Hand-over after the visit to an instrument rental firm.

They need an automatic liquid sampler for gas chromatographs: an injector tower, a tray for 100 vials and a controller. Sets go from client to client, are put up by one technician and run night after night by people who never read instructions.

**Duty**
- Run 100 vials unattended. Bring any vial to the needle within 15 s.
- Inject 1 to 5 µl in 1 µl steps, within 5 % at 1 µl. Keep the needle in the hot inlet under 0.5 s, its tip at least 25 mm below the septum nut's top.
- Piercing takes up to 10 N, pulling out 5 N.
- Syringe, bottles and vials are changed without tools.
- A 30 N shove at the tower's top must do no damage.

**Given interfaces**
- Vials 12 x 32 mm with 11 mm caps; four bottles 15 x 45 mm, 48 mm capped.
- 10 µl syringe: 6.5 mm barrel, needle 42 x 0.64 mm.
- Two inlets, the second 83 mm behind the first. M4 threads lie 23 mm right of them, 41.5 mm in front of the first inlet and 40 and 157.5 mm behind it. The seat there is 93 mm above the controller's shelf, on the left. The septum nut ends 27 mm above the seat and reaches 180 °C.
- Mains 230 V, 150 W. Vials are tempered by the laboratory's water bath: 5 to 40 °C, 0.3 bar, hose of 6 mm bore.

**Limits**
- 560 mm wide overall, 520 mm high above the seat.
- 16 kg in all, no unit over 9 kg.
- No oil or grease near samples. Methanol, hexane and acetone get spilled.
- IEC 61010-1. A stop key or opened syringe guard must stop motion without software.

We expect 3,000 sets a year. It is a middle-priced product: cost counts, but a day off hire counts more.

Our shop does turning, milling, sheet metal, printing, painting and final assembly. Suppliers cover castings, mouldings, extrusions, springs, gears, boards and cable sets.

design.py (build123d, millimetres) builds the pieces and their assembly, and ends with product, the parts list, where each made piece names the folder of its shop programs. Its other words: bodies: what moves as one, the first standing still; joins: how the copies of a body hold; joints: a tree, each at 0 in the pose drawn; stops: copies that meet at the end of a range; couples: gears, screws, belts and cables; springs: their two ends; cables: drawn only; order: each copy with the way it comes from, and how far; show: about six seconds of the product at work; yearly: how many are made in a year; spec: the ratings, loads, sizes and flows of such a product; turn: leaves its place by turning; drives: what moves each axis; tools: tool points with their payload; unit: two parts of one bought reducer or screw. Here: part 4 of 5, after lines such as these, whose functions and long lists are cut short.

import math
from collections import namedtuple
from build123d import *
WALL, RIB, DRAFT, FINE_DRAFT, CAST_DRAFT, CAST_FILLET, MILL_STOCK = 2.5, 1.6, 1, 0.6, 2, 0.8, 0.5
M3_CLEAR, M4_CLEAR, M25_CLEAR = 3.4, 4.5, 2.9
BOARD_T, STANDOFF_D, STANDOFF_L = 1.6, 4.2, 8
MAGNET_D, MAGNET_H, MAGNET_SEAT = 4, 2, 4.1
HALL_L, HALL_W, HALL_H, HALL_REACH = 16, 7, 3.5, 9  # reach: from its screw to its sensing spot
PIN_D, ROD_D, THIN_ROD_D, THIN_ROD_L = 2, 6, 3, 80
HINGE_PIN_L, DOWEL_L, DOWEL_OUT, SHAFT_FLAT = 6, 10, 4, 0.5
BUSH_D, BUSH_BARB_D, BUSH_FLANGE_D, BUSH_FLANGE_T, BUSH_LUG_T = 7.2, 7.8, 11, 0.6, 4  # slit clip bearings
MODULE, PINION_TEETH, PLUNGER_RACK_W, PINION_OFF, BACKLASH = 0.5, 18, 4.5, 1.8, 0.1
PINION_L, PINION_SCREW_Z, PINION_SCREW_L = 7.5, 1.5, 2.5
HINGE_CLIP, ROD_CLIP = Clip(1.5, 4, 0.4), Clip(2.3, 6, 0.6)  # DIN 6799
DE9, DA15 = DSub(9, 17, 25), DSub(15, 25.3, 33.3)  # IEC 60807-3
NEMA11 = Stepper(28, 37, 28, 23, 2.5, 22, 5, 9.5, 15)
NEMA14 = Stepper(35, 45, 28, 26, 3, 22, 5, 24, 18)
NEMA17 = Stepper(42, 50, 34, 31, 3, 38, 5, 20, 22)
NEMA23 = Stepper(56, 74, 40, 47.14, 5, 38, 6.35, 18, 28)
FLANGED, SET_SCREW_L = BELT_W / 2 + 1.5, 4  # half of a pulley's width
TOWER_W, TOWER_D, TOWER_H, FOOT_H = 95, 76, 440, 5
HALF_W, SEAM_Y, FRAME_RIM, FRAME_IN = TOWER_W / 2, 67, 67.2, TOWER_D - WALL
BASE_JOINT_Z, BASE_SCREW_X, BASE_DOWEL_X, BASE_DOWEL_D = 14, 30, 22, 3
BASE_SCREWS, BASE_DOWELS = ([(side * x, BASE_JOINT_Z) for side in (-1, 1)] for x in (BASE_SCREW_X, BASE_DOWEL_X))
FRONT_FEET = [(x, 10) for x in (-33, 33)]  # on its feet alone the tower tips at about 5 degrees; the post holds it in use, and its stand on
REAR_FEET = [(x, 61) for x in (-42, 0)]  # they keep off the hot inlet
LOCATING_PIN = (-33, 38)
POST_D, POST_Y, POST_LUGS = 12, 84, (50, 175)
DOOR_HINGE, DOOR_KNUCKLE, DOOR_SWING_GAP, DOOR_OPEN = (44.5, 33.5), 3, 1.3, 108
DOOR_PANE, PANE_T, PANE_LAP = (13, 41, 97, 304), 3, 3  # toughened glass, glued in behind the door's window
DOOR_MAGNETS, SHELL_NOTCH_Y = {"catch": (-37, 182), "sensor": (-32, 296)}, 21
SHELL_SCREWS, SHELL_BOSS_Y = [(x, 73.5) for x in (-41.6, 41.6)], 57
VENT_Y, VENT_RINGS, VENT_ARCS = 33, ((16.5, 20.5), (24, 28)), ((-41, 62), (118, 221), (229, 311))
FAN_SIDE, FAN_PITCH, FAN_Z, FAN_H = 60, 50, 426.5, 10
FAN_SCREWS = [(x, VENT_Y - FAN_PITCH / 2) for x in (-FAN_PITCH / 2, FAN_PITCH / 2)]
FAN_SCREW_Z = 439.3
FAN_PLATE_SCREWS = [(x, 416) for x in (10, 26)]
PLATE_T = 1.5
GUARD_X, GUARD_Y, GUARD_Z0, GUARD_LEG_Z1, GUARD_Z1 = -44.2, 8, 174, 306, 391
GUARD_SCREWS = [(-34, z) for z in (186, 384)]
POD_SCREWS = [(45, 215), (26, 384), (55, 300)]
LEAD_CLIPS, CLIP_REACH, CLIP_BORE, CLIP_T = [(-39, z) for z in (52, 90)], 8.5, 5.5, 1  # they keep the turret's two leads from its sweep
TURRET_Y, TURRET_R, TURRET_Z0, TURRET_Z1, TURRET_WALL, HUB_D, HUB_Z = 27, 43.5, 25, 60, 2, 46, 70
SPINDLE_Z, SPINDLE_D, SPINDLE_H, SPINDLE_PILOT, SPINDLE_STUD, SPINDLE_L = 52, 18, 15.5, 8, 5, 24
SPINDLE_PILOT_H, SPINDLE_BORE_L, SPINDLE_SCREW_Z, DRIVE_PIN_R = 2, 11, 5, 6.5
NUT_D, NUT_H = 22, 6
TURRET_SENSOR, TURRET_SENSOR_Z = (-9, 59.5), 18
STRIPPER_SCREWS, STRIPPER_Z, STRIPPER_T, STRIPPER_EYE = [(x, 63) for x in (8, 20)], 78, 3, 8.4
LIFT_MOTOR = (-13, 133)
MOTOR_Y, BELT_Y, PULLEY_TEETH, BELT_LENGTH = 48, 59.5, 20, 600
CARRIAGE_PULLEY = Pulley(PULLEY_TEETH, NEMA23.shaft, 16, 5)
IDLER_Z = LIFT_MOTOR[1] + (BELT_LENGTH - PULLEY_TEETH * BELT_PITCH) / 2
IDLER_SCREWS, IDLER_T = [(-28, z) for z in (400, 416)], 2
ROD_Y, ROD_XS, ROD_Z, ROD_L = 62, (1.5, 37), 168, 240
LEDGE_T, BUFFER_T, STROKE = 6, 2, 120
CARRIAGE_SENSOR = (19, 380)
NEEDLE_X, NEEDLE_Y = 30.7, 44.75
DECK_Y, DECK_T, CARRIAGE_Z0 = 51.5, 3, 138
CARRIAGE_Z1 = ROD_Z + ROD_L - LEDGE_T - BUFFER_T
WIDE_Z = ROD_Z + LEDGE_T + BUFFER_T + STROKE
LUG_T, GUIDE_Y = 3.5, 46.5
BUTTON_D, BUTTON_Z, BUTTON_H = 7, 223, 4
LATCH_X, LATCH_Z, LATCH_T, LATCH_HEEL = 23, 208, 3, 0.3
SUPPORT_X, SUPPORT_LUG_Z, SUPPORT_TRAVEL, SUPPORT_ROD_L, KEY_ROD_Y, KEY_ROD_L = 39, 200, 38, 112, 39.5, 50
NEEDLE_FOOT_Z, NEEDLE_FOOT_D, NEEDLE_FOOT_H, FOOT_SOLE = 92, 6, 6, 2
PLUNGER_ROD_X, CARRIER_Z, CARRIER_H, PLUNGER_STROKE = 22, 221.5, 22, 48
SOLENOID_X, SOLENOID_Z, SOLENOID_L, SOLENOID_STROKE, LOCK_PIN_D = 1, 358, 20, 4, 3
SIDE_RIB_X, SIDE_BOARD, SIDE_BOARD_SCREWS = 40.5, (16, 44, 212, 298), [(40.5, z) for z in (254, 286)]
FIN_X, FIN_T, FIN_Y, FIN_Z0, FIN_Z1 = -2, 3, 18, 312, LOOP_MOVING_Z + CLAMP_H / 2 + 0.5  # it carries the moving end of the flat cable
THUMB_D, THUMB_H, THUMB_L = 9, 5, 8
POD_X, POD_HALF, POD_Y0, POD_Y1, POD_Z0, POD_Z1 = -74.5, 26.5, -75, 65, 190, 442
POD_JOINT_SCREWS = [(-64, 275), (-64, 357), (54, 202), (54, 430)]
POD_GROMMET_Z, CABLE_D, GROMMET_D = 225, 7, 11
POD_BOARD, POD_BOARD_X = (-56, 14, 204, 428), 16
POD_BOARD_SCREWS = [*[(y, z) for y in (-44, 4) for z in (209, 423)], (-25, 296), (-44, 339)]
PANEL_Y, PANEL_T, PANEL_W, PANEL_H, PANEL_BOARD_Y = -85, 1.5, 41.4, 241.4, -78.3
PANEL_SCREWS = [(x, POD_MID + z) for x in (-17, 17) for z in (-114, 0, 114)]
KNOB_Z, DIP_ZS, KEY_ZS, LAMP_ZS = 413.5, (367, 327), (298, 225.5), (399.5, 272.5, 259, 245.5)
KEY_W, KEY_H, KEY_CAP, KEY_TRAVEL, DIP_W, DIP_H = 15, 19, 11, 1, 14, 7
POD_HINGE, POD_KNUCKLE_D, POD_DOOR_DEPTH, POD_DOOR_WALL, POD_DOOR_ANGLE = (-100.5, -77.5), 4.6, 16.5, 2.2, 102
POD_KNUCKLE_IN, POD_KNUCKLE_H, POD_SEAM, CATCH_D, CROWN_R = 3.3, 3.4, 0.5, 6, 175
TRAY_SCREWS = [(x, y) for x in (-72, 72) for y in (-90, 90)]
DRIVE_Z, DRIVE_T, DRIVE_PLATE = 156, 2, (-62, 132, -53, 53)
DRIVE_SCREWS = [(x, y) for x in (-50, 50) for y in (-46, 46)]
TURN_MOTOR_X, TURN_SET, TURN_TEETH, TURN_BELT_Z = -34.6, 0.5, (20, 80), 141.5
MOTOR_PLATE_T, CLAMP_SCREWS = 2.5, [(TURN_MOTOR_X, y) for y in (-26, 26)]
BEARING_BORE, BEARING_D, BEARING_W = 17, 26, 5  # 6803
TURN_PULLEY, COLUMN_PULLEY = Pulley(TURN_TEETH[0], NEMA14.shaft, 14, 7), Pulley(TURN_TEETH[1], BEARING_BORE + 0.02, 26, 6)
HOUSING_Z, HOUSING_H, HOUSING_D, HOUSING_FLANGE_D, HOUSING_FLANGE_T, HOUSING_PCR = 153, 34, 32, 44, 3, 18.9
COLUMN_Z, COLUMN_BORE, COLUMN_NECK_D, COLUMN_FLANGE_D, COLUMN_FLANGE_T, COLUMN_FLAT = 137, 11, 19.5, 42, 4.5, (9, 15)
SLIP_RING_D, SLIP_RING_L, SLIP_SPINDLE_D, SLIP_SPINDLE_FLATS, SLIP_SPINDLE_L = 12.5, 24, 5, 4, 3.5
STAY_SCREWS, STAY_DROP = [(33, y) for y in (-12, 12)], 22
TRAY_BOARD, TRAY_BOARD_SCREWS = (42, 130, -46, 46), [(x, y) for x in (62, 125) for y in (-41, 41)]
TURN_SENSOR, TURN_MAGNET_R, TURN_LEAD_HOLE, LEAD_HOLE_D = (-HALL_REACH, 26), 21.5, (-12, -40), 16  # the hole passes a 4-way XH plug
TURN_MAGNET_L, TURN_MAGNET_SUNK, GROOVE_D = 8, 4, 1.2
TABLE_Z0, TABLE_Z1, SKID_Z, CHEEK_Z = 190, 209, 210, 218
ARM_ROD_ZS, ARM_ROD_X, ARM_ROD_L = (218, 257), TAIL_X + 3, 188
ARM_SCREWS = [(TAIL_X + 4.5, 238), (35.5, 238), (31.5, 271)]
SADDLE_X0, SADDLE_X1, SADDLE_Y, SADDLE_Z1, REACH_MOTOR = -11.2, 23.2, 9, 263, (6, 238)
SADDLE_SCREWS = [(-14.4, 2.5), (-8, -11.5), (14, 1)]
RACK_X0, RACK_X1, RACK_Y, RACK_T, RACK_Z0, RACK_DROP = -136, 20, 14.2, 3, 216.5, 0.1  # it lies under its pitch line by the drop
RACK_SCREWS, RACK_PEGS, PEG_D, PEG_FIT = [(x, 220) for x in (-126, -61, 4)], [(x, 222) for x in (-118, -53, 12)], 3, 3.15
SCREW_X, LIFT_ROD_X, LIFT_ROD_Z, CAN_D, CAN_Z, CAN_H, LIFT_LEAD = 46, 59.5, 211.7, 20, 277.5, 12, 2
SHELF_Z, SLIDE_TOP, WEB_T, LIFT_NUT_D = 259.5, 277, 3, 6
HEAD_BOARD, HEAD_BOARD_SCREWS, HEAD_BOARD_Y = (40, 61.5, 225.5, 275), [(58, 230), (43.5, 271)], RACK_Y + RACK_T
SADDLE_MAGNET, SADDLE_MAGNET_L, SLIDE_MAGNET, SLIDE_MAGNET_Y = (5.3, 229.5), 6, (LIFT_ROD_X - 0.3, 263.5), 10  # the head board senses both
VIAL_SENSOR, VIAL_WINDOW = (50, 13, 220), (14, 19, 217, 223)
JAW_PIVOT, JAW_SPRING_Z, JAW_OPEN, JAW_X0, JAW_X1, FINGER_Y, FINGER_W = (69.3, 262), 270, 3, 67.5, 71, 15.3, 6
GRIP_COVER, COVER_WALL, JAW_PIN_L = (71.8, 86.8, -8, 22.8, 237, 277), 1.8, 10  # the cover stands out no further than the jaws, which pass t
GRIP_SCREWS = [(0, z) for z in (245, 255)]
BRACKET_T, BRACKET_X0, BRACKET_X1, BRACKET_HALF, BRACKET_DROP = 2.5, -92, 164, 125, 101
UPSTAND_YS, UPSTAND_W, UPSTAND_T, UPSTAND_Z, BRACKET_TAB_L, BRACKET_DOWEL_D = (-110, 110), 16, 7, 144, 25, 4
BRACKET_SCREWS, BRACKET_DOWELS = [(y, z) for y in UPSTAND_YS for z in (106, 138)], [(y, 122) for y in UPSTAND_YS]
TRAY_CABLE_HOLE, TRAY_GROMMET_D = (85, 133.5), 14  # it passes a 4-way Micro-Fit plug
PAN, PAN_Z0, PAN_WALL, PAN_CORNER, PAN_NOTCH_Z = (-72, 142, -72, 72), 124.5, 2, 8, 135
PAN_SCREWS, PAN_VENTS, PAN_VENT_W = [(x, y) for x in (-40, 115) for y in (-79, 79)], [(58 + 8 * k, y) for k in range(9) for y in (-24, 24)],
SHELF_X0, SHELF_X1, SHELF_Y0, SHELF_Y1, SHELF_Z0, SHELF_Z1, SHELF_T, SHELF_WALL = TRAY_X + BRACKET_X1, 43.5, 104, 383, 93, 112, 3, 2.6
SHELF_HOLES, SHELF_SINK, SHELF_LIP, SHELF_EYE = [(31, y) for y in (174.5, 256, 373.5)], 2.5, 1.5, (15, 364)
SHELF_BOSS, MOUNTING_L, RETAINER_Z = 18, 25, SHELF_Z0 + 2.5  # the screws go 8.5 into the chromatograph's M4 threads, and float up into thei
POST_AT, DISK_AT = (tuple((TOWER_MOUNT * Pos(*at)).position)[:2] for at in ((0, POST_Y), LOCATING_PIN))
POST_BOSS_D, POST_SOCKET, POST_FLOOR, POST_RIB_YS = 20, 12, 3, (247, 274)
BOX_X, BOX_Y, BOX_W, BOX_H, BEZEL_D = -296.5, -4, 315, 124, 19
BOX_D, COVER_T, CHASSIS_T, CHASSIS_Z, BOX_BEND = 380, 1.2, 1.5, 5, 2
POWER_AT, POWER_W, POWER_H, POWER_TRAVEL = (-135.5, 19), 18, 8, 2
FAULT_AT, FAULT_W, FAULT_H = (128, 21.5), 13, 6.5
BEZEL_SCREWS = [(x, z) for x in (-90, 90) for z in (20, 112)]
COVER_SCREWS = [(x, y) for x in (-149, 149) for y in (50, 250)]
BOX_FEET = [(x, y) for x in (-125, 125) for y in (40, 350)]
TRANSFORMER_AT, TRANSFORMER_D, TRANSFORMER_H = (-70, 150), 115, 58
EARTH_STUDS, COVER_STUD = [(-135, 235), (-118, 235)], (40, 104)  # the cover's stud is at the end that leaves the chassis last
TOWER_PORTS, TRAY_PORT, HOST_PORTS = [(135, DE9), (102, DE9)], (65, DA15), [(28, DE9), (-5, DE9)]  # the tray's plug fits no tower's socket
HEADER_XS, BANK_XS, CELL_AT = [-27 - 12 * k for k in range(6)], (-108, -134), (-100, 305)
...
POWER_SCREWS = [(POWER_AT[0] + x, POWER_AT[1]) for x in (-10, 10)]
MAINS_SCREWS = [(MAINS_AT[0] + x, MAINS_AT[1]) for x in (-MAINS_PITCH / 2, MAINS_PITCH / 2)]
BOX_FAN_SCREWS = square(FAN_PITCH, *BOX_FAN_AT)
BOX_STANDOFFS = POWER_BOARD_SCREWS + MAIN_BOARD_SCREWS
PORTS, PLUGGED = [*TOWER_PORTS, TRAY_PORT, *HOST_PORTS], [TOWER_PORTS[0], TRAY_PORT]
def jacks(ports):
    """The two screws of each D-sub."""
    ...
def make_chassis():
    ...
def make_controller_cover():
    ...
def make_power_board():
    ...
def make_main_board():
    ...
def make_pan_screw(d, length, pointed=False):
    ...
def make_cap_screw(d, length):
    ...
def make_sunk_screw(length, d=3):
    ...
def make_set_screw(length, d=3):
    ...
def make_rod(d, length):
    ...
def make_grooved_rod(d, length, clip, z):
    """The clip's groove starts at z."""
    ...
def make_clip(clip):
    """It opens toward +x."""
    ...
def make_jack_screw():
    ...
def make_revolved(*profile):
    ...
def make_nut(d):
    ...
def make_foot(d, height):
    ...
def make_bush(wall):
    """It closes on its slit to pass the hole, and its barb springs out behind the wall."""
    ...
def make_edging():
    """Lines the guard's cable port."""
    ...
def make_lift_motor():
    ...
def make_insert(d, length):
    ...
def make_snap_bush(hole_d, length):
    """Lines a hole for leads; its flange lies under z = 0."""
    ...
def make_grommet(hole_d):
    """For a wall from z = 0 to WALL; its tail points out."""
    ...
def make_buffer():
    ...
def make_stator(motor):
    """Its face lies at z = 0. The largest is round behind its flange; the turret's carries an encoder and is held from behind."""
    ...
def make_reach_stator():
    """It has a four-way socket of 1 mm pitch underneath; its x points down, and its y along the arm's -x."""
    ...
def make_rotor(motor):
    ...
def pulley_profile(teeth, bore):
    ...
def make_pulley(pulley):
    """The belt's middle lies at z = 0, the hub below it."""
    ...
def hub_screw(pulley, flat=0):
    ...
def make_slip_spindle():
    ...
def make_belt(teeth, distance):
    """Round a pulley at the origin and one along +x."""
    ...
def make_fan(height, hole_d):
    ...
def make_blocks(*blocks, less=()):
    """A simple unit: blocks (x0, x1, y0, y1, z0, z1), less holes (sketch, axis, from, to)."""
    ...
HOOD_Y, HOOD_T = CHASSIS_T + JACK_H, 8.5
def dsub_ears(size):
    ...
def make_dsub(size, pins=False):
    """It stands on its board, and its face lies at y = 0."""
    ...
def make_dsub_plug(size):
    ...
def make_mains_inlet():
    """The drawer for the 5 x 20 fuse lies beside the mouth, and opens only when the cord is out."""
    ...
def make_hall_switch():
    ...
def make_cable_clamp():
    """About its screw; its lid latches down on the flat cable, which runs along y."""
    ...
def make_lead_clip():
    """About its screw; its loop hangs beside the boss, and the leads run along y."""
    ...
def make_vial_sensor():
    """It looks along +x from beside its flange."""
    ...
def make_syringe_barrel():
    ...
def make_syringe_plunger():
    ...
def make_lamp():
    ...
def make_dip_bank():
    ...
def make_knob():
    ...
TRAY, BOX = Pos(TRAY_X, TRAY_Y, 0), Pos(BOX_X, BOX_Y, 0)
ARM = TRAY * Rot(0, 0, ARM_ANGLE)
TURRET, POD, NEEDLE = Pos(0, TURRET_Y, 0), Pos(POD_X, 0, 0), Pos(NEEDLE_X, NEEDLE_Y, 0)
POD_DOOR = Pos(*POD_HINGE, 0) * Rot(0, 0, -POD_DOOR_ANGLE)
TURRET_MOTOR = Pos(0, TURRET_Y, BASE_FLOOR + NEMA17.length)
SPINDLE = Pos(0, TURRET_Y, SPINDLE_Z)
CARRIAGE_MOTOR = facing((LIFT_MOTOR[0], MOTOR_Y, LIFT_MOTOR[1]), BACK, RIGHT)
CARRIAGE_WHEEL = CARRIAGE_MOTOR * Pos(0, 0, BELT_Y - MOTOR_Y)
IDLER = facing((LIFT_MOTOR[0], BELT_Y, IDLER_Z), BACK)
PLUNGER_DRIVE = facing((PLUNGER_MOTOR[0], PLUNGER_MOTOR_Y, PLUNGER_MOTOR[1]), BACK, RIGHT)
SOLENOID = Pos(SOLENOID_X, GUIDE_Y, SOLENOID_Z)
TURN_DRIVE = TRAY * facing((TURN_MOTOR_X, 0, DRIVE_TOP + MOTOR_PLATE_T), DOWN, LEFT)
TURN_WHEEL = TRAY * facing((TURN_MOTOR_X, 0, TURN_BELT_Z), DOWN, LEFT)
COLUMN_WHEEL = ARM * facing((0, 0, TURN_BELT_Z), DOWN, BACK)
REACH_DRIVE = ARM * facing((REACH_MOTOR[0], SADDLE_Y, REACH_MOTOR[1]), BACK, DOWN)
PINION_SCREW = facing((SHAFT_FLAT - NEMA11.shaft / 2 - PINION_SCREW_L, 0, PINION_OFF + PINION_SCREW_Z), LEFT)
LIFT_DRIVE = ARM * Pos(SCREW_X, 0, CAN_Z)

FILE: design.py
BEARING_ZS = (HOUSING_Z, HOUSING_Z + HOUSING_H - BEARING_W)
BOX_BOARD_TOP, BOX_REAR = BOX_BOARD_Z + BOARD_T, REAR_Y + CHASSIS_T
EARTHS = [*[(BOX * Pos(*at, CHASSIS_Z), CHASSIS_T) for at in EARTH_STUDS], (BOX * facing((-BOX_W / 2, *COVER_STUD), RIGHT, DOWN), COVER_T)]  # place and sheet


def on_x(x, points, way):
    """Places on the plane at x for (y, z) points, with z the given way; on_y and on_z likewise."""
    return [facing((x, y, z), way) for y, z in points]


def on_y(y, points, way):
    return [facing((x, y, z), way) for x, z in points]


def on_z(z, points, way):
    return [facing((x, y, z), way) for x, y in points]


def on_panel_board(z):
    return facing((POD_X, PANEL_BOARD_Y, z), FRONT, RIGHT)


if __name__ == "__main__":
    m3 = {length: make_pan_screw(3, length) for length in (6, 8, 10, 12, 16)}
    m4, m25 = {length: make_pan_screw(4, length) for length in (10, MOUNTING_L, 30)}, {length: make_pan_screw(2.5, length) for length in (5, 8)}
    tapping = {length: make_pan_screw(2.9, length, True) for length in (9.5, 13, 16)}
    m2, small_tapping = {length: make_pan_screw(2, length) for length in (4, 5, 6)}, make_pan_screw(2.2, 9.5, True)
    set_screw, rod_screw, sunk_screw, fan_screw = make_set_screw(SET_SCREW_L), make_set_screw(10), make_sunk_screw(8), make_sunk_screw(16)
    carriage_motor_screw, plunger_motor_screw, nuts = make_cap_screw(4, 12), make_cap_screw(2.5, 16), {d: make_nut(d) for d in (2.5, 3, 4)}
    hinge_pin, hinge_clip = make_grooved_rod(PIN_D, HINGE_PIN_L, HINGE_CLIP, (HINGE_PIN_L - HINGE_CLIP.t) / 2), make_clip(HINGE_CLIP)
    dowels, pinion_screw, motor_screw = {d: make_rod(d, DOWEL_L) for d in (3, 4)}, make_set_screw(PINION_SCREW_L, 2), make_sunk_screw(6)
    jack_screw, catch, retainer, long_standoff = make_jack_screw(), make_rod(CATCH_D, MAGNET_H), ring(9, 4, 1), ring(STANDOFF_D, 3, STAY_DROP)
    thin_rod, tower_rod, arm_rod = make_rod(THIN_ROD_D, THIN_ROD_L), make_rod(ROD_D, ROD_L), make_rod(ROD_D, ARM_ROD_L)
    magnet, hall, buffer, lamp, dip_bank = make_rod(MAGNET_D, MAGNET_H), make_hall_switch(), make_buffer(), make_lamp(), make_dip_bank()
    carriage_bush, saddle_bush, stud, lock_washer = make_bush(BUSH_LUG_T), make_bush(PLATE_T), make_rod(4, 10), ring(8, 4.3, 0.5)
    terminal = make_blocks((-4, 4, -4, 9, 0, 0.8), (-2, 2, 9, 17, 0, 4), less=[(discs(4.3), "z", 0, 1)])
    tower_foot, box_foot, standoff = make_foot(10, FOOT_H), make_foot(20, CHASSIS_Z), ring(STANDOFF_D, 3, STANDOFF_L)
    insert, small_insert = make_insert(3, 4), make_insert(2, 3)
    clinch_nut = make_revolved((1.5, -0.9), (2.1, -0.9), (2.1, 0), (3.15, 0), (3.15, 1.5), (1.5, 1.5))
    inner_ring, outer_ring = ring(19.9, BEARING_BORE, BEARING_W), ring(BEARING_D, 20, BEARING_W)
    small_rotor, pinion, thumb_screw = make_rotor(NEMA11), make_pinion(), make_thumb_screw()
    quadrant, quadrant_floor = make_quadrant(), make_quadrant_floor()
    key_cap = make_blocks((-KEY_CAP / 2, KEY_CAP / 2, -KEY_CAP / 2, KEY_CAP / 2, 3.5 + KEY_TRAVEL, 12))
    key_switch = make_blocks((-KEY_W / 2, KEY_W / 2, -KEY_H / 2, KEY_H / 2, 0, 7.7), less=[(rects(KEY_CAP + 0.1, KEY_CAP + 0.1, [(0, 0)]), "z", 3.5, 7.7)])
    dsub, host_dsub, cable_clamp, lead_clip = make_dsub(DE9), make_dsub(DE9, pins=True), make_cable_clamp(), make_lead_clip()
    header = make_blocks((-4.6, 4.6, -10, 0, 0, 8), less=[(rect(-3.6, 3.6, 1.6, 7), "y", -7, 0)])
    switch_bank = make_blocks((-10.9, 10.9, -10, 0, 0, 8), *[(2.54 * k - 9.7, 2.54 * k - 8.1, 0, 1.5, 3.5, 5.5) for k in range(8)])

    assembly = Compound(children=[
        # Controller
        BOX * make_chassis(),  # Chassis-1
        BOX * make_controller_cover(),  # Controller cover-1
        BOX * make_bezel(),  # Bezel-1
        *[BOX * p * tapping[9.5] for p in on_y(FRONT_Y + CHASSIS_T, BEZEL_SCREWS, BACK)],  # Bezel screw
        *[BOX * p * clinch_nut for p in on_z(CHASSIS_Z + CHASSIS_T, COVER_SCREWS, UP) + on_y(REAR_Y, MAINS_SCREWS, FRONT)],  # Chassis nut
        *[BOX * p * m3[6] for p in on_z(BOX_Z0, COVER_SCREWS, DOWN)],  # Cover screw
        *[BOX * p * box_foot for p in on_z(CHASSIS_Z, BOX_FEET, UP)],  # Controller foot
        *[BOX * p * standoff for p in on_z(CHASSIS_Z, BOX_STANDOFFS, UP)],  # Chassis standoff
        BOX * Pos(0, 0, BOX_BOARD_Z) * make_power_board(),  # Power board-1
        BOX * Pos(0, 0, BOX_BOARD_Z) * make_main_board(),  # Main board-1
        *[BOX * p * m3[6] for p in on_z(BOX_BOARD_TOP, BOX_STANDOFFS, UP)],  # Controller board screw
        *[BOX * Pos(x, REAR_Y, BOX_BOARD_TOP) * dsub for x, _ in TOWER_PORTS],  # Tower socket
        BOX * Pos(TRAY_PORT[0], REAR_Y, BOX_BOARD_TOP) * make_dsub(DA15),  # Tray socket-1
        *[BOX * Pos(x, REAR_Y, BOX_BOARD_TOP) * host_dsub for x, _ in HOST_PORTS],  # Host connector
        *[BOX * facing((x, BOX_REAR, z), BACK, UP) * jack_screw for x, z in jacks(PORTS)],  # Jack screw
        *[BOX * Pos(x, REAR_Y, BOX_BOARD_TOP) * header for x in HEADER_XS],  # Signal socket
        *[BOX * Pos(x, REAR_Y, BOX_BOARD_TOP) * switch_bank for x in BANK_XS],  # Configuration switch
        BOX * Pos(TOWER_PORTS[0][0], REAR_Y, BOX_BOARD_TOP) * make_dsub_plug(DE9),  # Tower plug-1
        BOX * Pos(TRAY_PORT[0], REAR_Y, BOX_BOARD_TOP) * make_dsub_plug(DA15),  # Tray plug-1
        *[BOX * p * m3[12] for p in on_y(REAR_Y + HOOD_Y + HOOD_T, jacks(PLUGGED), BACK)],  # Plug screw
        BOX * Pos(*TRANSFORMER_AT, CHASSIS_Z + CHASSIS_T) * make_revolved((3, 0), (TRANSFORMER_D / 2, 0, 10), (TRANSFORMER_D / 2, TRANSFORMER_H, 14), (22, TRANSFORMER_H, 5), (20, 48), (0, 48), (0, 14), (3, 14)),  # Transformer-1
        BOX * facing((*TRANSFORMER_AT, CHASSIS_Z), DOWN) * make_pan_screw(6, 12),  # Transformer screw-1
        *[p * stud for p, _ in EARTHS],  # Earth stud
        *[p * Pos(0, 0, t) * terminal for p, t in EARTHS],  # Earth terminal
        *[p * Pos(0, 0, t + 0.8) * lock_washer for p, t in EARTHS],  # Earth washer
        *[p * Pos(0, 0, t + 1.3) * nuts[4] for p, t in EARTHS],  # Earth nut
        BOX * facing((MAINS_AT[0], BOX_REAR, MAINS_AT[1]), BACK, RIGHT) * make_mains_inlet(),  # Mains inlet-1
        *[BOX * p * m3[8] for p in on_y(BOX_REAR + 3, MAINS_SCREWS, BACK)],  # Inlet screw
        BOX * facing((BOX_FAN_AT[0], REAR_Y, BOX_FAN_AT[1]), FRONT, RIGHT) * make_fan(BOX_FAN_H, M4_CLEAR),  # Controller fan-1
        *[BOX * p * m4[30] for p in on_y(BOX_REAR, BOX_FAN_SCREWS, BACK)],  # Controller fan screw
        *[BOX * p * nuts[4] for p in on_y(REAR_Y - BOX_FAN_H, BOX_FAN_SCREWS, FRONT)],  # Controller fan nut
        BOX * facing((POWER_AT[0], FRONT_Y + CHASSIS_T, POWER_AT[1]), FRONT, RIGHT) * make_blocks((-13.5, 13.5, -6, 6, -5, 0), (-7, 7, -7, 7, -30, -5), less=[(discs(3, [(-10, 0), (10, 0)]), "z", -5, 0), (rects(POWER_STEM + 0.1, POWER_STEM + 0.1, [(0, 0)]), "z", -12 - POWER_TRAVEL, 0)]),  # Mains switch-1
        BOX * facing((POWER_AT[0], FRONT_Y + CHASSIS_T, POWER_AT[1]), FRONT, RIGHT) * make_blocks((-POWER_STEM / 2, POWER_STEM / 2, -POWER_STEM / 2, POWER_STEM / 2, -12, 19)),  # Mains switch stem-1
        *[BOX * p * m3[6] for p in on_y(FRONT_Y, POWER_SCREWS, FRONT)],  # Switch screw
        BOX * facing((POWER_AT[0], POWER_CAP_L - 1.5, POWER_AT[1]), FRONT, RIGHT) * make_power_button(),  # Power button-1
        BOX * facing((FAULT_AT[0], 0.6, FAULT_AT[1]), FRONT, RIGHT) * make_blocks((0.1 - FAULT_W / 2, FAULT_W / 2 - 0.1, 0.1 - FAULT_H / 2, FAULT_H / 2 - 0.1, -24, 0), (-8.5, 8.5, -5, 5, 0.6 - FRONT_Y, 0.6 - WALL)),  # Fault lamp-1
        # Tower: base, turret, frame and carriage drive
        make_tower_base(),  # Tower base-1
        *[p * tower_foot for p in on_z(FOOT_H, FRONT_FEET + REAR_FEET, UP)],  # Tower foot
        Pos(*LOCATING_PIN, 1) * dowels[4],  # Locating pin-1
        *[p * dowels[BASE_DOWEL_D] for p in on_y(SEAM_Y - DOWEL_OUT, BASE_DOWELS, BACK)],  # Base dowel
        TURRET_MOTOR * make_stator(NEMA17),  # Turret motor-1
        TURRET_MOTOR * make_rotor(NEMA17),  # Turret rotor-1
        *[p * sunk_screw for p in on_z(FOOT_H + 0.04, square(NEMA17.pitch, 0, TURRET_Y), DOWN)],  # Turret motor screw
        SPINDLE * make_turret_spindle(),  # Turret spindle-1
        SPINDLE * facing((-NEMA17.shaft / 2 - SET_SCREW_L, 0, SPINDLE_SCREW_Z), LEFT) * set_screw,  # Spindle screw-1
        SPINDLE * Pos(DRIVE_PIN_R, 0, SPINDLE_H - 4) * make_rod(PIN_D, 6),  # Drive pin-1
        TURRET * make_turret(),  # Turret-1
        TURRET * Pos(0, 0, HUB_Z) * make_turret_nut(),  # Turret nut-1
        TURRET * Pos(*BOTTLES[2], TURRET_Z0) * magnet,  # Turret magnet-1
        Pos(*TURRET_SENSOR, TURRET_SENSOR_Z) * hall,  # Turret sensor-1
        Pos(*TURRET_SENSOR, TURRET_SENSOR_Z + HALL_H) * m3[8],  # Turret sensor screw-1
        make_tower_frame(),  # Tower frame-1
        *[p * m3[16] for p in on_y(TOWER_D, BASE_SCREWS, BACK)],  # Base screw
        *[p * m3[12] for p in on_y(TOWER_D, GUARD_SCREWS + FAN_PLATE_SCREWS, BACK)],  # Frame screw
        Pos(0, 0, STRIPPER_Z) * make_stripper_arm(),  # Stripper arm-1
        *[p * sunk_screw for p in on_z(STRIPPER_Z + 0.04, STRIPPER_SCREWS, DOWN)],  # Stripper screw
        CARRIAGE_MOTOR * make_stator(NEMA23),  # Carriage motor-1
        CARRIAGE_MOTOR * make_rotor(NEMA23),  # Carriage rotor-1
        *[p * carriage_motor_screw for p in on_y(MOTOR_Y - 5, MOTOR_SCREWS, FRONT)],  # Carriage motor screw
        CARRIAGE_WHEEL * make_pulley(CARRIAGE_PULLEY),  # Carriage pulley-1
        CARRIAGE_WHEEL * hub_screw(CARRIAGE_PULLEY) * set_screw,  # Pulley screw-1
        make_idler_plate(),  # Idler plate-1
        *[p * clinch_nut for p in on_y(SEAM_Y, [IDLER_AT], BACK)],  # Idler nut
        *[p * m3[8] for p in on_y(SEAM_Y - IDLER_T, IDLER_SCREWS, FRONT)],  # Idler plate screw
        IDLER * make_revolved((1.55, -5.5), (3, -5.5), (3, 5.5), (1.55, 5.5)),  # Idler sleeve-1
        IDLER * make_revolved(*pulley_profile(PULLEY_TEETH, 6.05)),  # Idler-1
        IDLER * facing((0, 0, -5.5), DOWN) * make_cap_screw(3, 16),  # Idler screw-1
        facing((LIFT_MOTOR[0], BELT_Y, LIFT_MOTOR[1]), BACK, UP) * make_belt((PULLEY_TEETH, PULLEY_TEETH), IDLER_Z - LIFT_MOTOR[1]),  # Carriage belt-1
        *[Pos(x, ROD_Y, ROD_Z) * tower_rod for x in ROD_XS],  # Carriage rod
        *[p * rod_screw for p in on_y(ROD_Y + ROD_D / 2 + 10, [(x, LEDGE_ZS[1] + LEDGE_T / 2) for x in ROD_XS], BACK)],  # Rod screw
        *[Pos(x, ROD_Y, z) * buffer for x in ROD_XS for z in (ROD_Z + LEDGE_T + BUFFER_T / 2, CARRIAGE_Z1 + BUFFER_T / 2)],  # Buffer
        facing((CARRIAGE_SENSOR[0], SEAM_Y, CARRIAGE_SENSOR[1]), FRONT, DOWN) * hall,  # Carriage sensor-1
        *[p * m3[8] for p in on_y(SEAM_Y - HALL_H, [CARRIAGE_SENSOR], FRONT)],  # Carriage sensor screw
        *[facing((x, SEAM_Y, z), FRONT, RIGHT) * lead_clip for x, z in LEAD_CLIPS],  # Lead clip
        *[p * m3[8] for p in on_y(SEAM_Y - 2 * CLIP_T, LEAD_CLIPS, FRONT)],  # Lead clip screw
        # Tower: carriage, syringe and plunger drive
        make_carriage(),  # Carriage-1
        *[facing((x, ROD_Y, z), way, BACK) * carriage_bush for x in ROD_XS for z, way in ((WIDE_Z, UP), (CARRIAGE_Z1, DOWN))],  # Carriage bush
        *[p * magnet for p in on_y(60, [CARRIAGE_MAGNET], FRONT)],  # Carriage magnet
        facing((SIDE_RIB_X, 0, 0), LEFT, FRONT) * make_carriage_board(),  # Carriage board-1
        *[p * small_insert for p in on_x(SIDE_RIB_X, SIDE_BOARD_SCREWS, LEFT)],  # Carriage board insert
        *[p * m2[4] for p in on_x(SIDE_RIB_X - BOARD_T, SIDE_BOARD_SCREWS, LEFT)],  # Carriage board screw
        facing((FIN_X, *MOVING_CLAMP), LEFT, FRONT) * cable_clamp,  # Cable clamp-1
        facing((FIN_X - 2, *MOVING_CLAMP), LEFT) * m3[8],  # Clamp screw-1
        facing((FIN_X + FIN_T - 0.1, *MOVING_CLAMP), RIGHT) * nuts[3],  # Clamp nut-1
        NEEDLE * make_syringe_barrel(),  # Syringe barrel-1
        NEEDLE * make_syringe_plunger(),  # Syringe plunger-1
        *[facing(p, FRONT) * insert for p in ((LATCH_X, BARREL_FRONT + LATCH_HEEL, LATCH_Z), (NEEDLE_X, CARRIER_FRONT, CARRIER_Z + LOOP_H / 2))],  # Insert
        facing((LATCH_X, BARREL_FRONT, LATCH_Z), FRONT, RIGHT) * make_syringe_latch(),  # Syringe latch-1
        *[facing(p, FRONT) * thumb_screw for p in ((LATCH_X, BARREL_FRONT - LATCH_T, LATCH_Z), (NEEDLE_X, NEEDLE_Y - BUTTON_D / 2 - THUMB_L, CARRIER_Z + LOOP_H / 2))],  # Thumb screw
        make_plunger_carrier(),  # Plunger carrier-1
        *[p * magnet for p in on_y(NEEDLE_Y + BUTTON_D / 2 - 2.9, [CARRIER_MAGNET], BACK)],  # Carrier magnet
        Pos(PLUNGER_ROD_X, GUIDE_Y, PLUNGER_LUG_ZS[0]) * thin_rod,  # Plunger rod-1
        PLUNGER_DRIVE * make_stator(NEMA11),  # Plunger motor-1
        PLUNGER_DRIVE * small_rotor,  # Plunger rotor-1
        PLUNGER_DRIVE * Pos(0, 0, PINION_OFF) * pinion,  # Pinion-1
        PLUNGER_DRIVE * PINION_SCREW * pinion_screw,  # Pinion screw-1
        *[p * plunger_motor_screw for p in on_y(DECK_BACK, PLUNGER_SCREWS, BACK)],  # Plunger motor screw
        SOLENOID * make_blocks((0, SOLENOID_L, GUIDE_Y - DECK_Y, DECK_Y - GUIDE_Y, -5.5, 5.5), less=[(discs(3.1), "x", 0, SOLENOID_L), (discs(2, [(5, 0), (15, 0)]), "y", 2.2, 5)]),  # Solenoid-1
        SOLENOID * facing((-5, 0, 0), RIGHT) * make_revolved((0, 0), (2.5, 0), (2.5, 5 - SOLENOID_STROKE), (LOCK_PIN_D / 2, 5 - SOLENOID_STROKE), (LOCK_PIN_D / 2, 27.5), (1, 28), (0, 28)),  # Solenoid pin-1
        *[p * m2[5] for p in on_y(DECK_BACK, SOLENOID_SCREWS, BACK)],  # Solenoid screw
        NEEDLE * Pos(0, 0, NEEDLE_FOOT_Z) * make_needle_foot(),  # Needle foot-1
        Pos(SUPPORT_X, GUIDE_Y, NEEDLE_FOOT_Z + FOOT_SOLE) * make_grooved_rod(THIN_ROD_D, SUPPORT_ROD_L, ROD_CLIP, ROD_CLIP_Z - NEEDLE_FOOT_Z - FOOT_SOLE),  # Support rod-1
        Pos(SUPPORT_X, KEY_ROD_Y, NEEDLE_FOOT_Z + FOOT_SOLE) * make_rod(THIN_ROD_D, KEY_ROD_L),  # Key rod-1
        facing((SUPPORT_X, GUIDE_Y, ROD_CLIP_Z), UP, LEFT) * make_clip(ROD_CLIP),  # Rod clip-1
        Pos(SUPPORT_X, GUIDE_Y, ROD_CLIP_Z + ROD_CLIP.t) * make_support_spring(),  # Support spring-1
        # Tower: covers and fan
        make_guard(),  # Guard-1
        make_edging(),  # Port edging-1
        facing((GUARD_X, *FIXED_CLAMP), RIGHT) * make_rod(3, 8),  # Clamp stud-1
        facing((GUARD_X + PLATE_T, *FIXED_CLAMP), RIGHT, FRONT) * cable_clamp,  # Cable clamp-2
        facing((GUARD_X + PLATE_T + 2, *FIXED_CLAMP), RIGHT) * nuts[3],  # Clamp nut-2
        facing((DOOR_SENSOR[0], GUARD_Y + PLATE_T, DOOR_SENSOR[1]), BACK, UP) * hall,  # Door sensor-1
        *[p * m3[8] for p in on_y(GUARD_Y + PLATE_T + HALL_H, [DOOR_SENSOR], BACK)],  # Door sensor screw
        *[p * clinch_nut for p in on_x(GUARD_X + PLATE_T, POD_SCREWS, RIGHT) + on_y(SEAM_Y - PLATE_T, GUARD_SCREWS, FRONT) + on_y(GUARD_Y, [DOOR_SENSOR], FRONT)],  # Guard nut
        make_fan_plate(),  # Fan plate-1
        *[p * clinch_nut for p in on_z(FAN_Z - PLATE_T, FAN_SCREWS, DOWN) + on_y(SEAM_Y - PLATE_T, FAN_PLATE_SCREWS, FRONT)],  # Fan plate nut
        Pos(0, VENT_Y, FAN_Z) * make_fan(FAN_H, M3_CLEAR),  # Tower fan-1
        make_column_shell(),  # Column shell-1
        *[p * fan_screw for p in on_z(FAN_SCREW_Z - 0.04, FAN_SCREWS, UP)],  # Top screw
        *[p * tapping[16] for p in on_y(TOWER_D, SHELL_SCREWS, BACK)],  # Shell screw
        make_syringe_door(),  # Syringe door-1
        make_blocks((*DOOR_PANE[:2], WALL, WALL + PANE_T, *DOOR_PANE[2:])),  # Door pane-1
        *[Pos(*DOOR_HINGE, z - HINGE_PIN_L / 2) * hinge_pin for z in DOOR_PIN_ZS],  # Door pin
        *[facing((*DOOR_HINGE, z - HINGE_CLIP.t / 2), UP, LEFT) * hinge_clip for z in DOOR_PIN_ZS],  # Door clip
        *[p * magnet for p in on_y(GUARD_Y - 0.3, DOOR_MAGNETS.values(), FRONT)],  # Door magnet
        # Pod
        POD * make_pod_right(),  # Pod right-1
        POD * make_pod_left(),  # Pod left-1
        *[POD * p * m3[10] for p in on_x(POD_IN, POD_SCREWS, LEFT)],  # Pod screw
        *[POD * p * tapping[13] for p in on_x(-WALL, POD_JOINT_SCREWS, LEFT)],  # Pod joint screw
        POD * facing((POD_BOARD_X, 0, 0), LEFT, FRONT) * make_tower_board(),  # Tower board-1
        *[POD * p * tapping[9.5] for p in on_x(POD_BOARD_X - BOARD_T, POD_BOARD_SCREWS, LEFT)],  # Tower board screw
        POD * facing((0, POD_Y1 - WALL, POD_GROMMET_Z), BACK) * make_grommet(GROMMET_D),  # Grommet-1
        on_panel_board(0) * Pos(0, 0, -BOARD_T) * make_panel_board(),  # Panel board-1
        on_panel_board(KNOB_Z) * make_revolved((0, 0), (6, 0), (6, 7.5), (2.03, 7.5), (2.03, 3), (0, 3)),  # Vial switch-1
        on_panel_board(KNOB_Z) * make_knob(),  # Vial switch knob-1
        *[on_panel_board(z) * dip_bank for z in DIP_ZS],  # DIP switch
        on_panel_board(KEY_ZS[0]) * key_switch,  # Key switch-1
        on_panel_board(KEY_ZS[0]) * key_cap,  # Key-1
        on_panel_board(KEY_ZS[1]) * key_switch,  # Stop switch-1
        on_panel_board(KEY_ZS[1]) * key_cap,  # Stop key-1
        *[on_panel_board(z) * lamp for z in LAMP_ZS[::2]],  # Amber lamp
        on_panel_board(LAMP_ZS[1]) * lamp,  # Red lamp-1
        on_panel_board(LAMP_ZS[3]) * lamp,  # Green lamp-1
        facing((POD_X, PANEL_Y + PANEL_T, 0), FRONT, RIGHT) * make_switch_panel(),  # Switch panel-1
        *[POD * p * insert for p in on_y(PANEL_Y + PANEL_T, PANEL_SCREWS, FRONT)],  # Panel insert
        *[POD * p * m3[6] for p in on_y(PANEL_Y, PANEL_SCREWS, FRONT)],  # Panel screw
        POD_DOOR * make_pod_door(),  # Pod door-1
        *[POD_DOOR * p * catch for p in on_y(POD_CATCH_Y, POD_CATCHES, BACK)],  # Pod door magnet
        *[Pos(*POD_HINGE, z - HINGE_PIN_L / 2) * hinge_pin for z in POD_PIN_ZS],  # Pod door pin
        *[facing((*POD_HINGE, z - HINGE_CLIP.t / 2), UP, RIGHT) * hinge_clip for z in POD_PIN_ZS],  # Pod door clip
        # Brackets
        TRAY * make_tray_bracket(),  # Tray bracket-1
        *[TRAY * p * make_grommet(TRAY_GROMMET_D) for p in on_y(BRACKET_HALF - BRACKET_T, [TRAY_CABLE_HOLE], BACK)],  # Tray grommet
        TRAY * make_bracket_cover(),  # Bracket cover-1
        *[TRAY * p * tapping[13] for p in on_z(BRACKET_Z1 - BRACKET_T, TRAY_SCREWS, DOWN)],  # Tray screw
        *[TRAY * p * clinch_nut for p in on_z(BRACKET_Z1, PAN_SCREWS, UP)],  # Pan nut
        TRAY * make_tray_pan(),  # Tray pan-1

        *[TRAY * p * m3[6] for p in on_z(PAN_Z1 - PAN_WALL, PAN_SCREWS, DOWN)],  # Pan screw
        make_injector_bracket(),  # Injector bracket-1
        *[TRAY * p * m4[10] for p in on_x(BRACKET_X1 - BRACKET_T, BRACKET_SCREWS, LEFT)],  # Bracket screw
        *[TRAY * p * dowels[BRACKET_DOWEL_D] for p in on_x(BRACKET_X1 - DOWEL_OUT, BRACKET_DOWELS, RIGHT)],  # Bracket dowel
        *[p * m4[MOUNTING_L] for p in on_z(SHELF_Z1 - SHELF_SINK, SHELF_HOLES, UP)],  # Mounting screw
        *[p * retainer for p in on_z(RETAINER_Z, SHELF_HOLES, DOWN)],  # Screw retainer
        Pos(*POST_AT, SHELF_Z1) * make_mounting_post(),  # Mounting post-1
        facing((*POST_AT, POST_Z - POST_FLOOR), DOWN) * make_pan_screw(5, 12),  # Post screw-1
        Pos(*DISK_AT, SHELF_Z1) * make_locating_disk(),  # Locating disk-1
        # Loose stand, under the tower
        make_stand_plate(),  # Stand plate-1
        Pos(0, POST_Y, FOOT_H + POST_SOCKET) * make_mounting_post(),  # Mounting post-2
        facing((0, POST_Y, 0.05), DOWN) * make_sunk_screw(12, 5),  # Stand screw-1
        # Tray and the drive that turns the arm
        TRAY * make_tray_base(),  # Tray base-1
        *[TRAY * Rot(0, 0, a) * quadrant for a in QUARTERS],  # Quadrant
        *[TRAY * Rot(0, 0, a) * quadrant_floor for a in QUARTERS],  # Quadrant floor
        TRAY * make_drive_plate(),  # Drive plate-1
        *[TRAY * p * insert for p in on_z(DRIVE_TOP, DRIVE_SCREWS, DOWN)],  # Tray insert
        *[TRAY * p * m3[6] for p in on_z(DRIVE_Z, DRIVE_SCREWS, DOWN)],  # Drive plate screw
        TRAY * Pos(*TURN_LEAD_HOLE, DRIVE_Z) * make_snap_bush(LEAD_HOLE_D, DRIVE_T),  # Plate bush-1
        *[TRAY * p * standoff for p in on_z(DRIVE_TOP, TRAY_BOARD_SCREWS, DOWN)],  # Tray standoff
        TRAY * facing((0, 0, DRIVE_TOP - STANDOFF_L), DOWN, LEFT) * make_tray_board(),  # Tray board-1
        *[TRAY * p * m3[6] for p in on_z(DRIVE_TOP - STANDOFF_L - BOARD_T, TRAY_BOARD_SCREWS, DOWN)],  # Tray board screw
        TRAY * Pos(0, 0, HOUSING_Z) * make_bearing_housing(),  # Bearing housing-1
        *[TRAY * p * m25[8] for p in on_z(HOUSING_Z, HOUSING_SCREWS, DOWN)],  # Housing screw
        *[TRAY * facing((x, y, DRIVE_TOP), UP, (-y, x, 0)) * nuts[2.5] for x, y in HOUSING_SCREWS],  # Housing nut
        *[TRAY * Pos(0, 0, z) * outer_ring for z in BEARING_ZS],  # Bearing outer ring
        *[TRAY * Pos(0, 0, z) * inner_ring for z in BEARING_ZS],  # Bearing inner ring
        TURN_DRIVE * make_stator(NEMA14),  # Turn motor-1
        TURN_DRIVE * make_rotor(NEMA14),  # Turn rotor-1
        TRAY * make_motor_plate(),  # Motor plate-1
        *[TRAY * p * motor_screw for p in on_z(DRIVE_TOP + 0.04, TURN_SCREWS, DOWN)],  # Turn motor screw
        *[TRAY * p * clinch_nut for p in on_z(DRIVE_TOP + MOTOR_PLATE_T, CLAMP_SCREWS, UP)],  # Motor plate nut
        *[TRAY * p * m3[8] for p in on_z(DRIVE_Z, CLAMP_SCREWS, DOWN)],  # Motor plate screw
        TURN_WHEEL * make_pulley(TURN_PULLEY),  # Turn pulley-1
        TURN_WHEEL * hub_screw(TURN_PULLEY) * set_screw,  # Pulley screw-2
        COLUMN_WHEEL * make_column_pulley(),  # Column pulley-1
        COLUMN_WHEEL * hub_screw(COLUMN_PULLEY, COLUMN_PULLEY.bore / 2 - COLUMN_FLAT_Y) * set_screw,  # Pulley screw-3
        TRAY * Pos(TURN_MOTOR_X, 0, TURN_BELT_Z) * make_belt(TURN_TEETH, -TURN_MOTOR_X),  # Turn belt-1
        COLUMN_WHEEL * facing((*INDEX_HOLE, TURN_MAGNET_SUNK - FLANGED), DOWN) * make_rod(MAGNET_D, TURN_MAGNET_L),  # Turn magnet-1
        TRAY * facing((*TURN_SENSOR, DRIVE_Z), DOWN, RIGHT) * hall,  # Turn sensor-1
        *[TRAY * p * m3[8] for p in on_z(DRIVE_Z - HALL_H, [TURN_SENSOR], DOWN)],  # Turn sensor screw
        *[TRAY * p * clinch_nut for p in on_z(DRIVE_TOP, [TURN_SENSOR], UP)],  # Turn sensor nut
        # Turntable and arm
        ARM * Pos(0, 0, COLUMN_Z) * make_arm_column(),  # Arm column-1
        ARM * Pos(0, 0, COLUMN_Z) * make_revolved((2.55, 0), (SLIP_RING_D / 2, 0), (SLIP_RING_D / 2, SLIP_RING_L), (0, SLIP_RING_L), (0, SLIP_RING_L - 2), (2.55, SLIP_RING_L - 2)),  # Slip ring-1
        TRAY * Pos(0, 0, COLUMN_Z) * make_slip_spindle(),  # Slip ring spindle-1
        TRAY * make_slip_ring_stay(),  # Slip ring stay-1
        *[TRAY * p * long_standoff for p in on_z(DRIVE_TOP, STAY_SCREWS, DOWN)],  # Stay standoff
        *[TRAY * p * m3[6] for p in on_z(STAY_Z, STAY_SCREWS, DOWN)],  # Stay screw
        ARM * make_turntable(),  # Turntable-1
        ARM * make_saddle(),  # Saddle-1
        *[ARM * p * clinch_nut for p in on_z(TABLE_Z1 + PLATE_T, SADDLE_SCREWS, UP)],  # Saddle nut
        *[ARM * p * m3[10] for p in on_z(TABLE_Z1 - WALL - COLUMN_FLANGE_T, SADDLE_SCREWS, DOWN)],  # Saddle screw
        *[ARM * facing((x, 0, z), way, FRONT) * saddle_bush for x, way in ((SADDLE_X0 - BUSH_FLANGE_T, RIGHT), (SADDLE_X1 + BUSH_FLANGE_T, LEFT)) for z in ARM_ROD_ZS],  # Saddle bush
        ARM * facing((SADDLE_X1, *SADDLE_MAGNET), RIGHT) * make_rod(MAGNET_D, SADDLE_MAGNET_L),  # Saddle magnet-1
        REACH_DRIVE * make_reach_stator(),  # Reach motor-1
        REACH_DRIVE * small_rotor,  # Reach rotor-1
        REACH_DRIVE * Pos(0, 0, PINION_OFF) * pinion,  # Pinion-2
        REACH_DRIVE * PINION_SCREW * pinion_screw,  # Pinion screw-2
        *[ARM * p * m25[5] for p in on_y(SADDLE_Y + PLATE_T, REACH_SCREWS, BACK)],  # Reach motor screw
        ARM * make_arm_left(),  # Arm left-1
        ARM * make_arm_right(),  # Arm right-1
        *[ARM * p * tapping[13] for p in on_y(-WALL, ARM_SCREWS, FRONT)],  # Arm screw
        *[ARM * facing((ARM_ROD_X, 0, z), RIGHT) * arm_rod for z in ARM_ROD_ZS],  # Arm rod
        ARM * facing((0, RACK_Y + RACK_T, 0), FRONT, RIGHT) * make_reach_rack(),  # Reach rack-1
        *[ARM * p * small_insert for p in on_y(RACK_Y + RACK_T, RACK_SCREWS, FRONT)],  # Rack insert
        *[ARM * p * m2[6] for p in on_y(RACK_Y, RACK_SCREWS, FRONT)],  # Rack screw
        ARM * facing((0, HEAD_BOARD_Y, 0), FRONT, RIGHT) * make_head_board(),  # Head board-1
        *[ARM * p * small_insert for p in on_y(HEAD_BOARD_Y, HEAD_BOARD_SCREWS, FRONT)],  # Head board insert
        *[ARM * p * m2[4] for p in on_y(HEAD_BOARD_Y - BOARD_T, HEAD_BOARD_SCREWS, FRONT)],  # Head board screw
        ARM * facing(VIAL_SENSOR, FRONT, RIGHT) * make_vial_sensor(),  # Vial sensor-1
        ARM * facing(VIAL_SENSOR, FRONT) * Pos(0, 0, 2) * tapping[9.5],  # Vial sensor screw-1
        # Gripper
        LIFT_DRIVE * make_lift_motor(),  # Lift motor-1
        LIFT_DRIVE * facing((0, 0, CAN_H - 2), DOWN) * make_rod(3, 74),  # Lift screw-1
        ARM * Pos(SCREW_X, 0, SHELF_Z) * make_revolved((1.52, -1.2), (3.7, -1.2), (3.7, 0), (LIFT_NUT_D / 2, 0), (LIFT_NUT_D / 2, LUG_T), (1.52, LUG_T)),  # Lift nut-1
        ARM * Pos(LIFT_ROD_X, 0, LIFT_ROD_Z) * thin_rod,  # Lift rod-1
        ARM * make_gripper_slide(),  # Gripper slide-1
        *[ARM * p * magnet for p in on_y(SLIDE_MAGNET_Y, [SLIDE_MAGNET], FRONT)],  # Slide magnet
        ARM * make_fixed_jaw(),  # Fixed jaw-1
        ARM * Pos(0, FINGER_Y, 0) * make_hinged_jaw(),  # Hinged jaw-1
        ARM * facing((JAW_PIVOT[0], FINGER_Y - JAW_PIN_L / 2, JAW_PIVOT[1]), BACK) * make_rod(PIN_D, JAW_PIN_L),  # Jaw pin-1
        ARM * facing((JAW_X1, FINGER_Y, JAW_SPRING_Z), RIGHT) * make_jaw_spring(),  # Jaw spring-1
        ARM * make_gripper_cover(),  # Gripper cover-1
        *[ARM * p * small_tapping for p in on_x(GRIP_COVER[1], GRIP_SCREWS, RIGHT)],  # Gripper screw
    ])


# ---------------------------------------------------------------- product

def point(place, *xyz):
    return [round(v, 3) for v in (place * Pos(*xyz)).position]


def heading(place, way):
    return [round(v, 5) for v in (place * Pos(way)).position - place.position]


def copies(name, count, first=1):
    return [f"{name}-{k}" for k in range(first, first + count)]


def ones(*names):
    return [name if name[-1].isdigit() else f"{name}-1" for name in names]


def made(material, finish, **more):
    return {"material": material, "finish": finish, **more}


def bought(name, finish, grams, material="steel", threads=()):
    return {"bought": name, "finish": finish, "grams": grams, "material": material, **({"threads": list(threads)} if threads else {})}


def tapped(d, start, end):
    return {"male": False, "d": d, "pitch": {2: 0.4, 2.5: 0.45, 3: 0.5, 4: 0.7, 5: 0.8, 6: 1}[d], "from": list(start), "to": list(end)}


def face_threads(motor, z0=0, z1=-5):
    return [tapped(motor.screw, (x, y, z0), (x, y, z1)) for x, y in square(motor.pitch)]


def bought_pulley(pulley, grams):
    z = -FLANGED - pulley.hub_h / 2
    return bought(f"GT2 pulley, {pulley.teeth} teeth, bore {pulley.bore}", "aluminium", grams, "aluminium", [tapped(3, (pulley.hub / 2, 0, z), (pulley.bore / 2, 0, z))])


BEIGE, LIGHT, GREY, BLACK, CASING = "#dfdbcd plastic", "#dadadc plastic", "#bcc0c6 plastic", "black plastic", "PBT V0"
ACETAL, STEEL, ALLOY, CAST, BRASS = "acetal (POM)", "steel DC01", "aluminium 6061-T6", "aluminium A380", "brass C360"
MADE = {
    "Chassis": made(STEEL, "#4a4b4e paint"), "Controller cover": made(STEEL, "#d9d8de paint"), "Bezel": made(CASING, "#d6d5cd plastic"),
    "Power button": made(CASING, "#e6d9a0 plastic"),
    **{name: made("FR4", "green") for name in ("Power board", "Main board", "Tower board", "Panel board", "Carriage board", "Tray board", "Head board")},
    "Tower base": made(CAST, "#dcd9cf paint", inside="black paint"), "Tower frame": made(CAST, "#dcd9cf paint", inside="black paint"),
    "Column shell": made(CASING, BEIGE), "Syringe door": made(CASING, BEIGE), "Guard": made(STEEL, "#d8d2bf paint"),
    "Fan plate": made(STEEL, "zinc steel"), "Idler plate": made(STEEL, "zinc steel"),
    "Turret": made("PBT-GF30", "#b2b2bb plastic"), "Turret spindle": made(ALLOY, "aluminium", threads=[{**tapped(5, (0, 0, SPINDLE_L), (0, 0, SPINDLE_NECK + SPINDLE_RELIEF.length)), "male": True}]),
    "Turret nut": made(ALLOY, "black anodised aluminium", threads=[tapped(5, (0, 0, 0), (0, 0, NUT_H))]), "Stripper arm": made(ACETAL, BLACK),
    "Carriage": made("PA6-GF30", BLACK), "Plunger carrier": made("PA6", LIGHT), "Pinion": made(BRASS, "brass"), "Thumb screw": made(BRASS, "nickel", threads=[{**tapped(THUMB_THREAD, (0, 0, -THUMB_RELIEF.length), (0, 0, -THUMB_L)), "male": True}]),
    "Syringe latch": made(ACETAL, "#d8c22a plastic"), "Needle foot": made("PPS-GF40", BLACK),
    "Support spring": made("stainless steel 304", "stainless steel"), "Jaw spring": made("stainless steel 304", "stainless steel"),
    "Pod right": made(CASING, "#e4e1d6 plastic"), "Pod left": made(CASING, "#e4e1d6 plastic"), "Pod door": made(CASING, "#e4e1d6 plastic"),
    "Switch panel": made("aluminium 5052-H32", "#d6d5d8 paint"),
    "Tray bracket": made("aluminium 5052-H32", "#bfbec4 paint"), "Bracket cover": made(CASING, "#dcd8c2 plastic"), "Tray pan": made(CASING, "#dcd8c2 plastic"),
    "Injector bracket": made(CAST, "#d7d5c9 paint"),
    "Mounting post": made("stainless steel 303", "stainless steel"), "Locating disk": made(BRASS, "nickel"), "Stand plate": made("aluminium 5052-H32", "aluminium"),
    "Tray base": made(CASING, LIGHT), "Quadrant": made("PP", GREY), "Quadrant floor": made("PP", GREY), "Drive plate": made("aluminium 5052-H32", "aluminium"),
    "Motor plate": made("aluminium 5052-H32", "aluminium"), "Slip ring stay": made("aluminium 5052-H32", "aluminium"),
    "Bearing housing": made(ALLOY, "aluminium"), "Arm column": made(ALLOY, "aluminium"),
    "Column pulley": made(ALLOY, "aluminium", threads=[tapped(3, WHEEL_HOLES[0].at, (COLUMN_PULLEY.bore / 2, *WHEEL_HOLES[0].at[1:]))]), "Turntable": made(CASING, LIGHT), "Saddle": made(STEEL, "zinc steel"),
    "Arm left": made(CASING, LIGHT), "Arm right": made(CASING, LIGHT), "Reach rack": made(ACETAL, "white plastic"), "Gripper slide": made("PA6", BLACK),
    "Fixed jaw": made(ACETAL, BLACK), "Hinged jaw": made(ACETAL, BLACK), "Gripper cover": made(CASING, LIGHT),
}
STANDARD = {  # machine screws in the tower and the tray, and all set screws, have a nylon locking patch
    "ISO7045 M3x6": ("Cover screw", "Controller board screw", "Switch screw", "Drive plate screw", "Tray board screw", "Stay screw", "Panel screw", "Pan screw"),
    "ISO7045 M3x8": ("Inlet screw", "Turret sensor screw", "Turn sensor screw", "Idler plate screw", "Carriage sensor screw", "Door sensor screw", "Motor plate screw", "Lead clip screw", "Clamp screw"),
    "ISO7045 M3x10": ("Pod screw", "Saddle screw"), "ISO7045 M2x4": ("Carriage board screw", "Head board screw"), "ISO7045 M2x6": ("Rack screw",),
    "ISO7045 M3x12": ("Frame screw", "Plug screw"), "ISO7045 M3x16": ("Base screw",), "ISO7045 M4x10": ("Bracket screw",), "ISO7045 M4x25": ("Mounting screw",),
    "ISO7045 M4x30": ("Controller fan screw",), "ISO7045 M5x12": ("Post screw",), "ISO10642 M3x6": ("Turn motor screw",), "ISO4026 M2x2.5": ("Pinion screw",),
    "ISO7045 M2x5": ("Solenoid screw",), "ISO7045 M2.5x5": ("Reach motor screw",), "ISO7045 M2.5x8": ("Housing screw",), "ISO4032 M2.5": ("Housing nut",), "ISO7380 M6x12": ("Transformer screw",),
    "ISO4762 M4x12": ("Carriage motor screw",), "ISO4762 M3x16": ("Idler screw",), "ISO4762 M2.5x16": ("Plunger motor screw",),
    "ISO10642 M3x8": ("Turret motor screw", "Stripper screw"), "ISO10642 M3x16": ("Top screw",), "ISO10642 M5x12": ("Stand screw",), "ISO4026 M3x4": ("Spindle screw", "Pulley screw"), "ISO4026 M3x10": ("Rod screw",),
    "TAPPING 2.9x16": ("Shell screw",), "TAPPING 2.9x9.5": ("Tower board screw", "Bezel screw", "Vial sensor screw"),
    "TAPPING 2.9x13": ("Pod joint screw", "Tray screw", "Arm screw"),
    "TAPPING 2.2x9.5": ("Gripper screw",), "ISO2338 2x6": ("Drive pin",), "ISO2338 3x10": ("Base dowel",), "ISO2338 4x10": ("Locating pin", "Bracket dowel"),
    "DIN6799 1.5": ("Door clip", "Pod door clip"), "DIN6799 2.3": ("Rod clip",), "STANDOFF M3x22": ("Stay standoff",),
    "CLINCH M3": ("Chassis nut", "Guard nut", "Fan plate nut", "Saddle nut", "Idler nut", "Turn sensor nut", "Motor plate nut", "Pan nut"), "STANDOFF M3x8": ("Chassis standoff", "Tray standoff"),
    "STUD M3x8": ("Clamp stud",), "ISO4032 M3": ("Clamp nut",), "STUD M4x10": ("Earth stud",), "ISO4032 M4": ("Earth nut", "Controller fan nut"),
    "INSERT M3x4": ("Insert", "Tray insert", "Panel insert"), "INSERT M2x3": ("Carriage board insert", "Rack insert", "Head board insert"), "FOOT 20x5": ("Controller foot",), "FOOT 10x5": ("Tower foot",), "ORING 6x2": ("Buffer",),
    "BEARING 6803": ("Bearing outer ring", "Bearing inner ring"),
    "MAGNET 4x2": ("Turret magnet", "Carriage magnet", "Carrier magnet", "Door magnet", "Slide magnet"), "MAGNET 4x6": ("Saddle magnet",), "MAGNET 4x8": ("Turn magnet",), "MAGNET 6x2": ("Pod door magnet",),
}
TURRET_STEPPER, CARRIAGE_STEPPER = "NEMA 17 stepper motor with encoder, 0.25 N m, 0.8 A", "NEMA 23 round stepper motor, 0.4 N m, 3 A, 0.4 ohm, 0.8 mH"
SMALL_STEPPERS = {axis: f"NEMA 11 stepper motor with flatted shaft and {ends}, 0.045 N m, 0.6 A" for axis, ends in (("Plunger", "lead"), ("Reach", "socket"))}
TURN_STEPPER = "NEMA 14 stepper motor, 0.9 degree, 0.125 N m, 0.8 A"
LIFT_UNIT = "20 mm stepper motor with 3 x 2 lead screw and knurled brass nut, 0.005 N m, 0.3 A"
SOLENOID_UNIT, SYRINGE, IDLER_UNIT = "push solenoid 24 V 3.5 W with return spring", "10 microlitre syringe, cone tip", "GT2 idler, 20 teeth, on sealed ball bearings"
MAINS_SWITCH, KEY_SWITCH, ROTARY_SWITCH = "latching push switch, 2 poles, 250 V 4 A", "key switch with return spring, 24 V 0.1 A", "rotary switch, 3 positions with detent"
STOP_SWITCH, SLIP_RING = "key switch, normally closed, with return spring, 24 V 0.1 A", "capsule slip ring 12.5 mm, 18 circuits of 2 A, spindle with flats"
EAR_THREADS = {size: [tapped(3, (x, 0, z), (x, -5, z)) for x, z in dsub_ears(size)] for size in (DE9, DA15)}
UNITS = {
    "Turret motor": bought(TURRET_STEPPER, "blackened steel", 215, threads=face_threads(NEMA17, -NEMA17.length, 6 - NEMA17.length)),
    "Turret rotor": bought(TURRET_STEPPER, "steel", 60),
    "Carriage motor": bought(CARRIAGE_STEPPER, "#55565a paint", 340), "Carriage rotor": bought(CARRIAGE_STEPPER, "steel", 120),
    **{f"{axis} motor": bought(name, "blackened steel", 80, threads=face_threads(NEMA11)) for axis, name in SMALL_STEPPERS.items()},
    **{f"{axis} rotor": bought(name, "steel", 20) for axis, name in SMALL_STEPPERS.items()},
    "Turn motor": bought(TURN_STEPPER, "blackened steel", 115, threads=face_threads(NEMA14)), "Turn rotor": bought(TURN_STEPPER, "steel", 30),
    "Lift motor": bought(LIFT_UNIT, "zinc steel", 22), "Lift screw": bought(LIFT_UNIT, "stainless steel", 4), "Lift nut": bought(LIFT_UNIT, "brass", 1, "brass"),
    "Solenoid": bought(SOLENOID_UNIT, "zinc steel", 11, threads=[tapped(2, (x, 5, 0), (x, 2.2, 0)) for x in (5, 15)]), "Solenoid pin": bought(SOLENOID_UNIT, "steel", 2),
    "Carriage pulley": bought_pulley(CARRIAGE_PULLEY, 6), "Turn pulley": bought_pulley(TURN_PULLEY, 6),
    "Idler sleeve": bought(IDLER_UNIT, "steel", 2), "Idler": bought(IDLER_UNIT, "aluminium", 4, "aluminium"),
    "Carriage belt": bought("GT2 toothed belt, 600 x 6", "black rubber", 6, "rubber"), "Turn belt": bought("GT2 toothed belt, 180 x 6", "black rubber", 2, "rubber"),
    "Carriage rod": bought("ground stainless shaft 6 h6 x 240", "stainless steel", 53), "Arm rod": bought("ground stainless shaft 6 h6 x 188", "stainless steel", 42),
    **{name: bought("ground stainless shaft 3 h6 x 80", "stainless steel", 4.4) for name in ("Plunger rod", "Lift rod")},
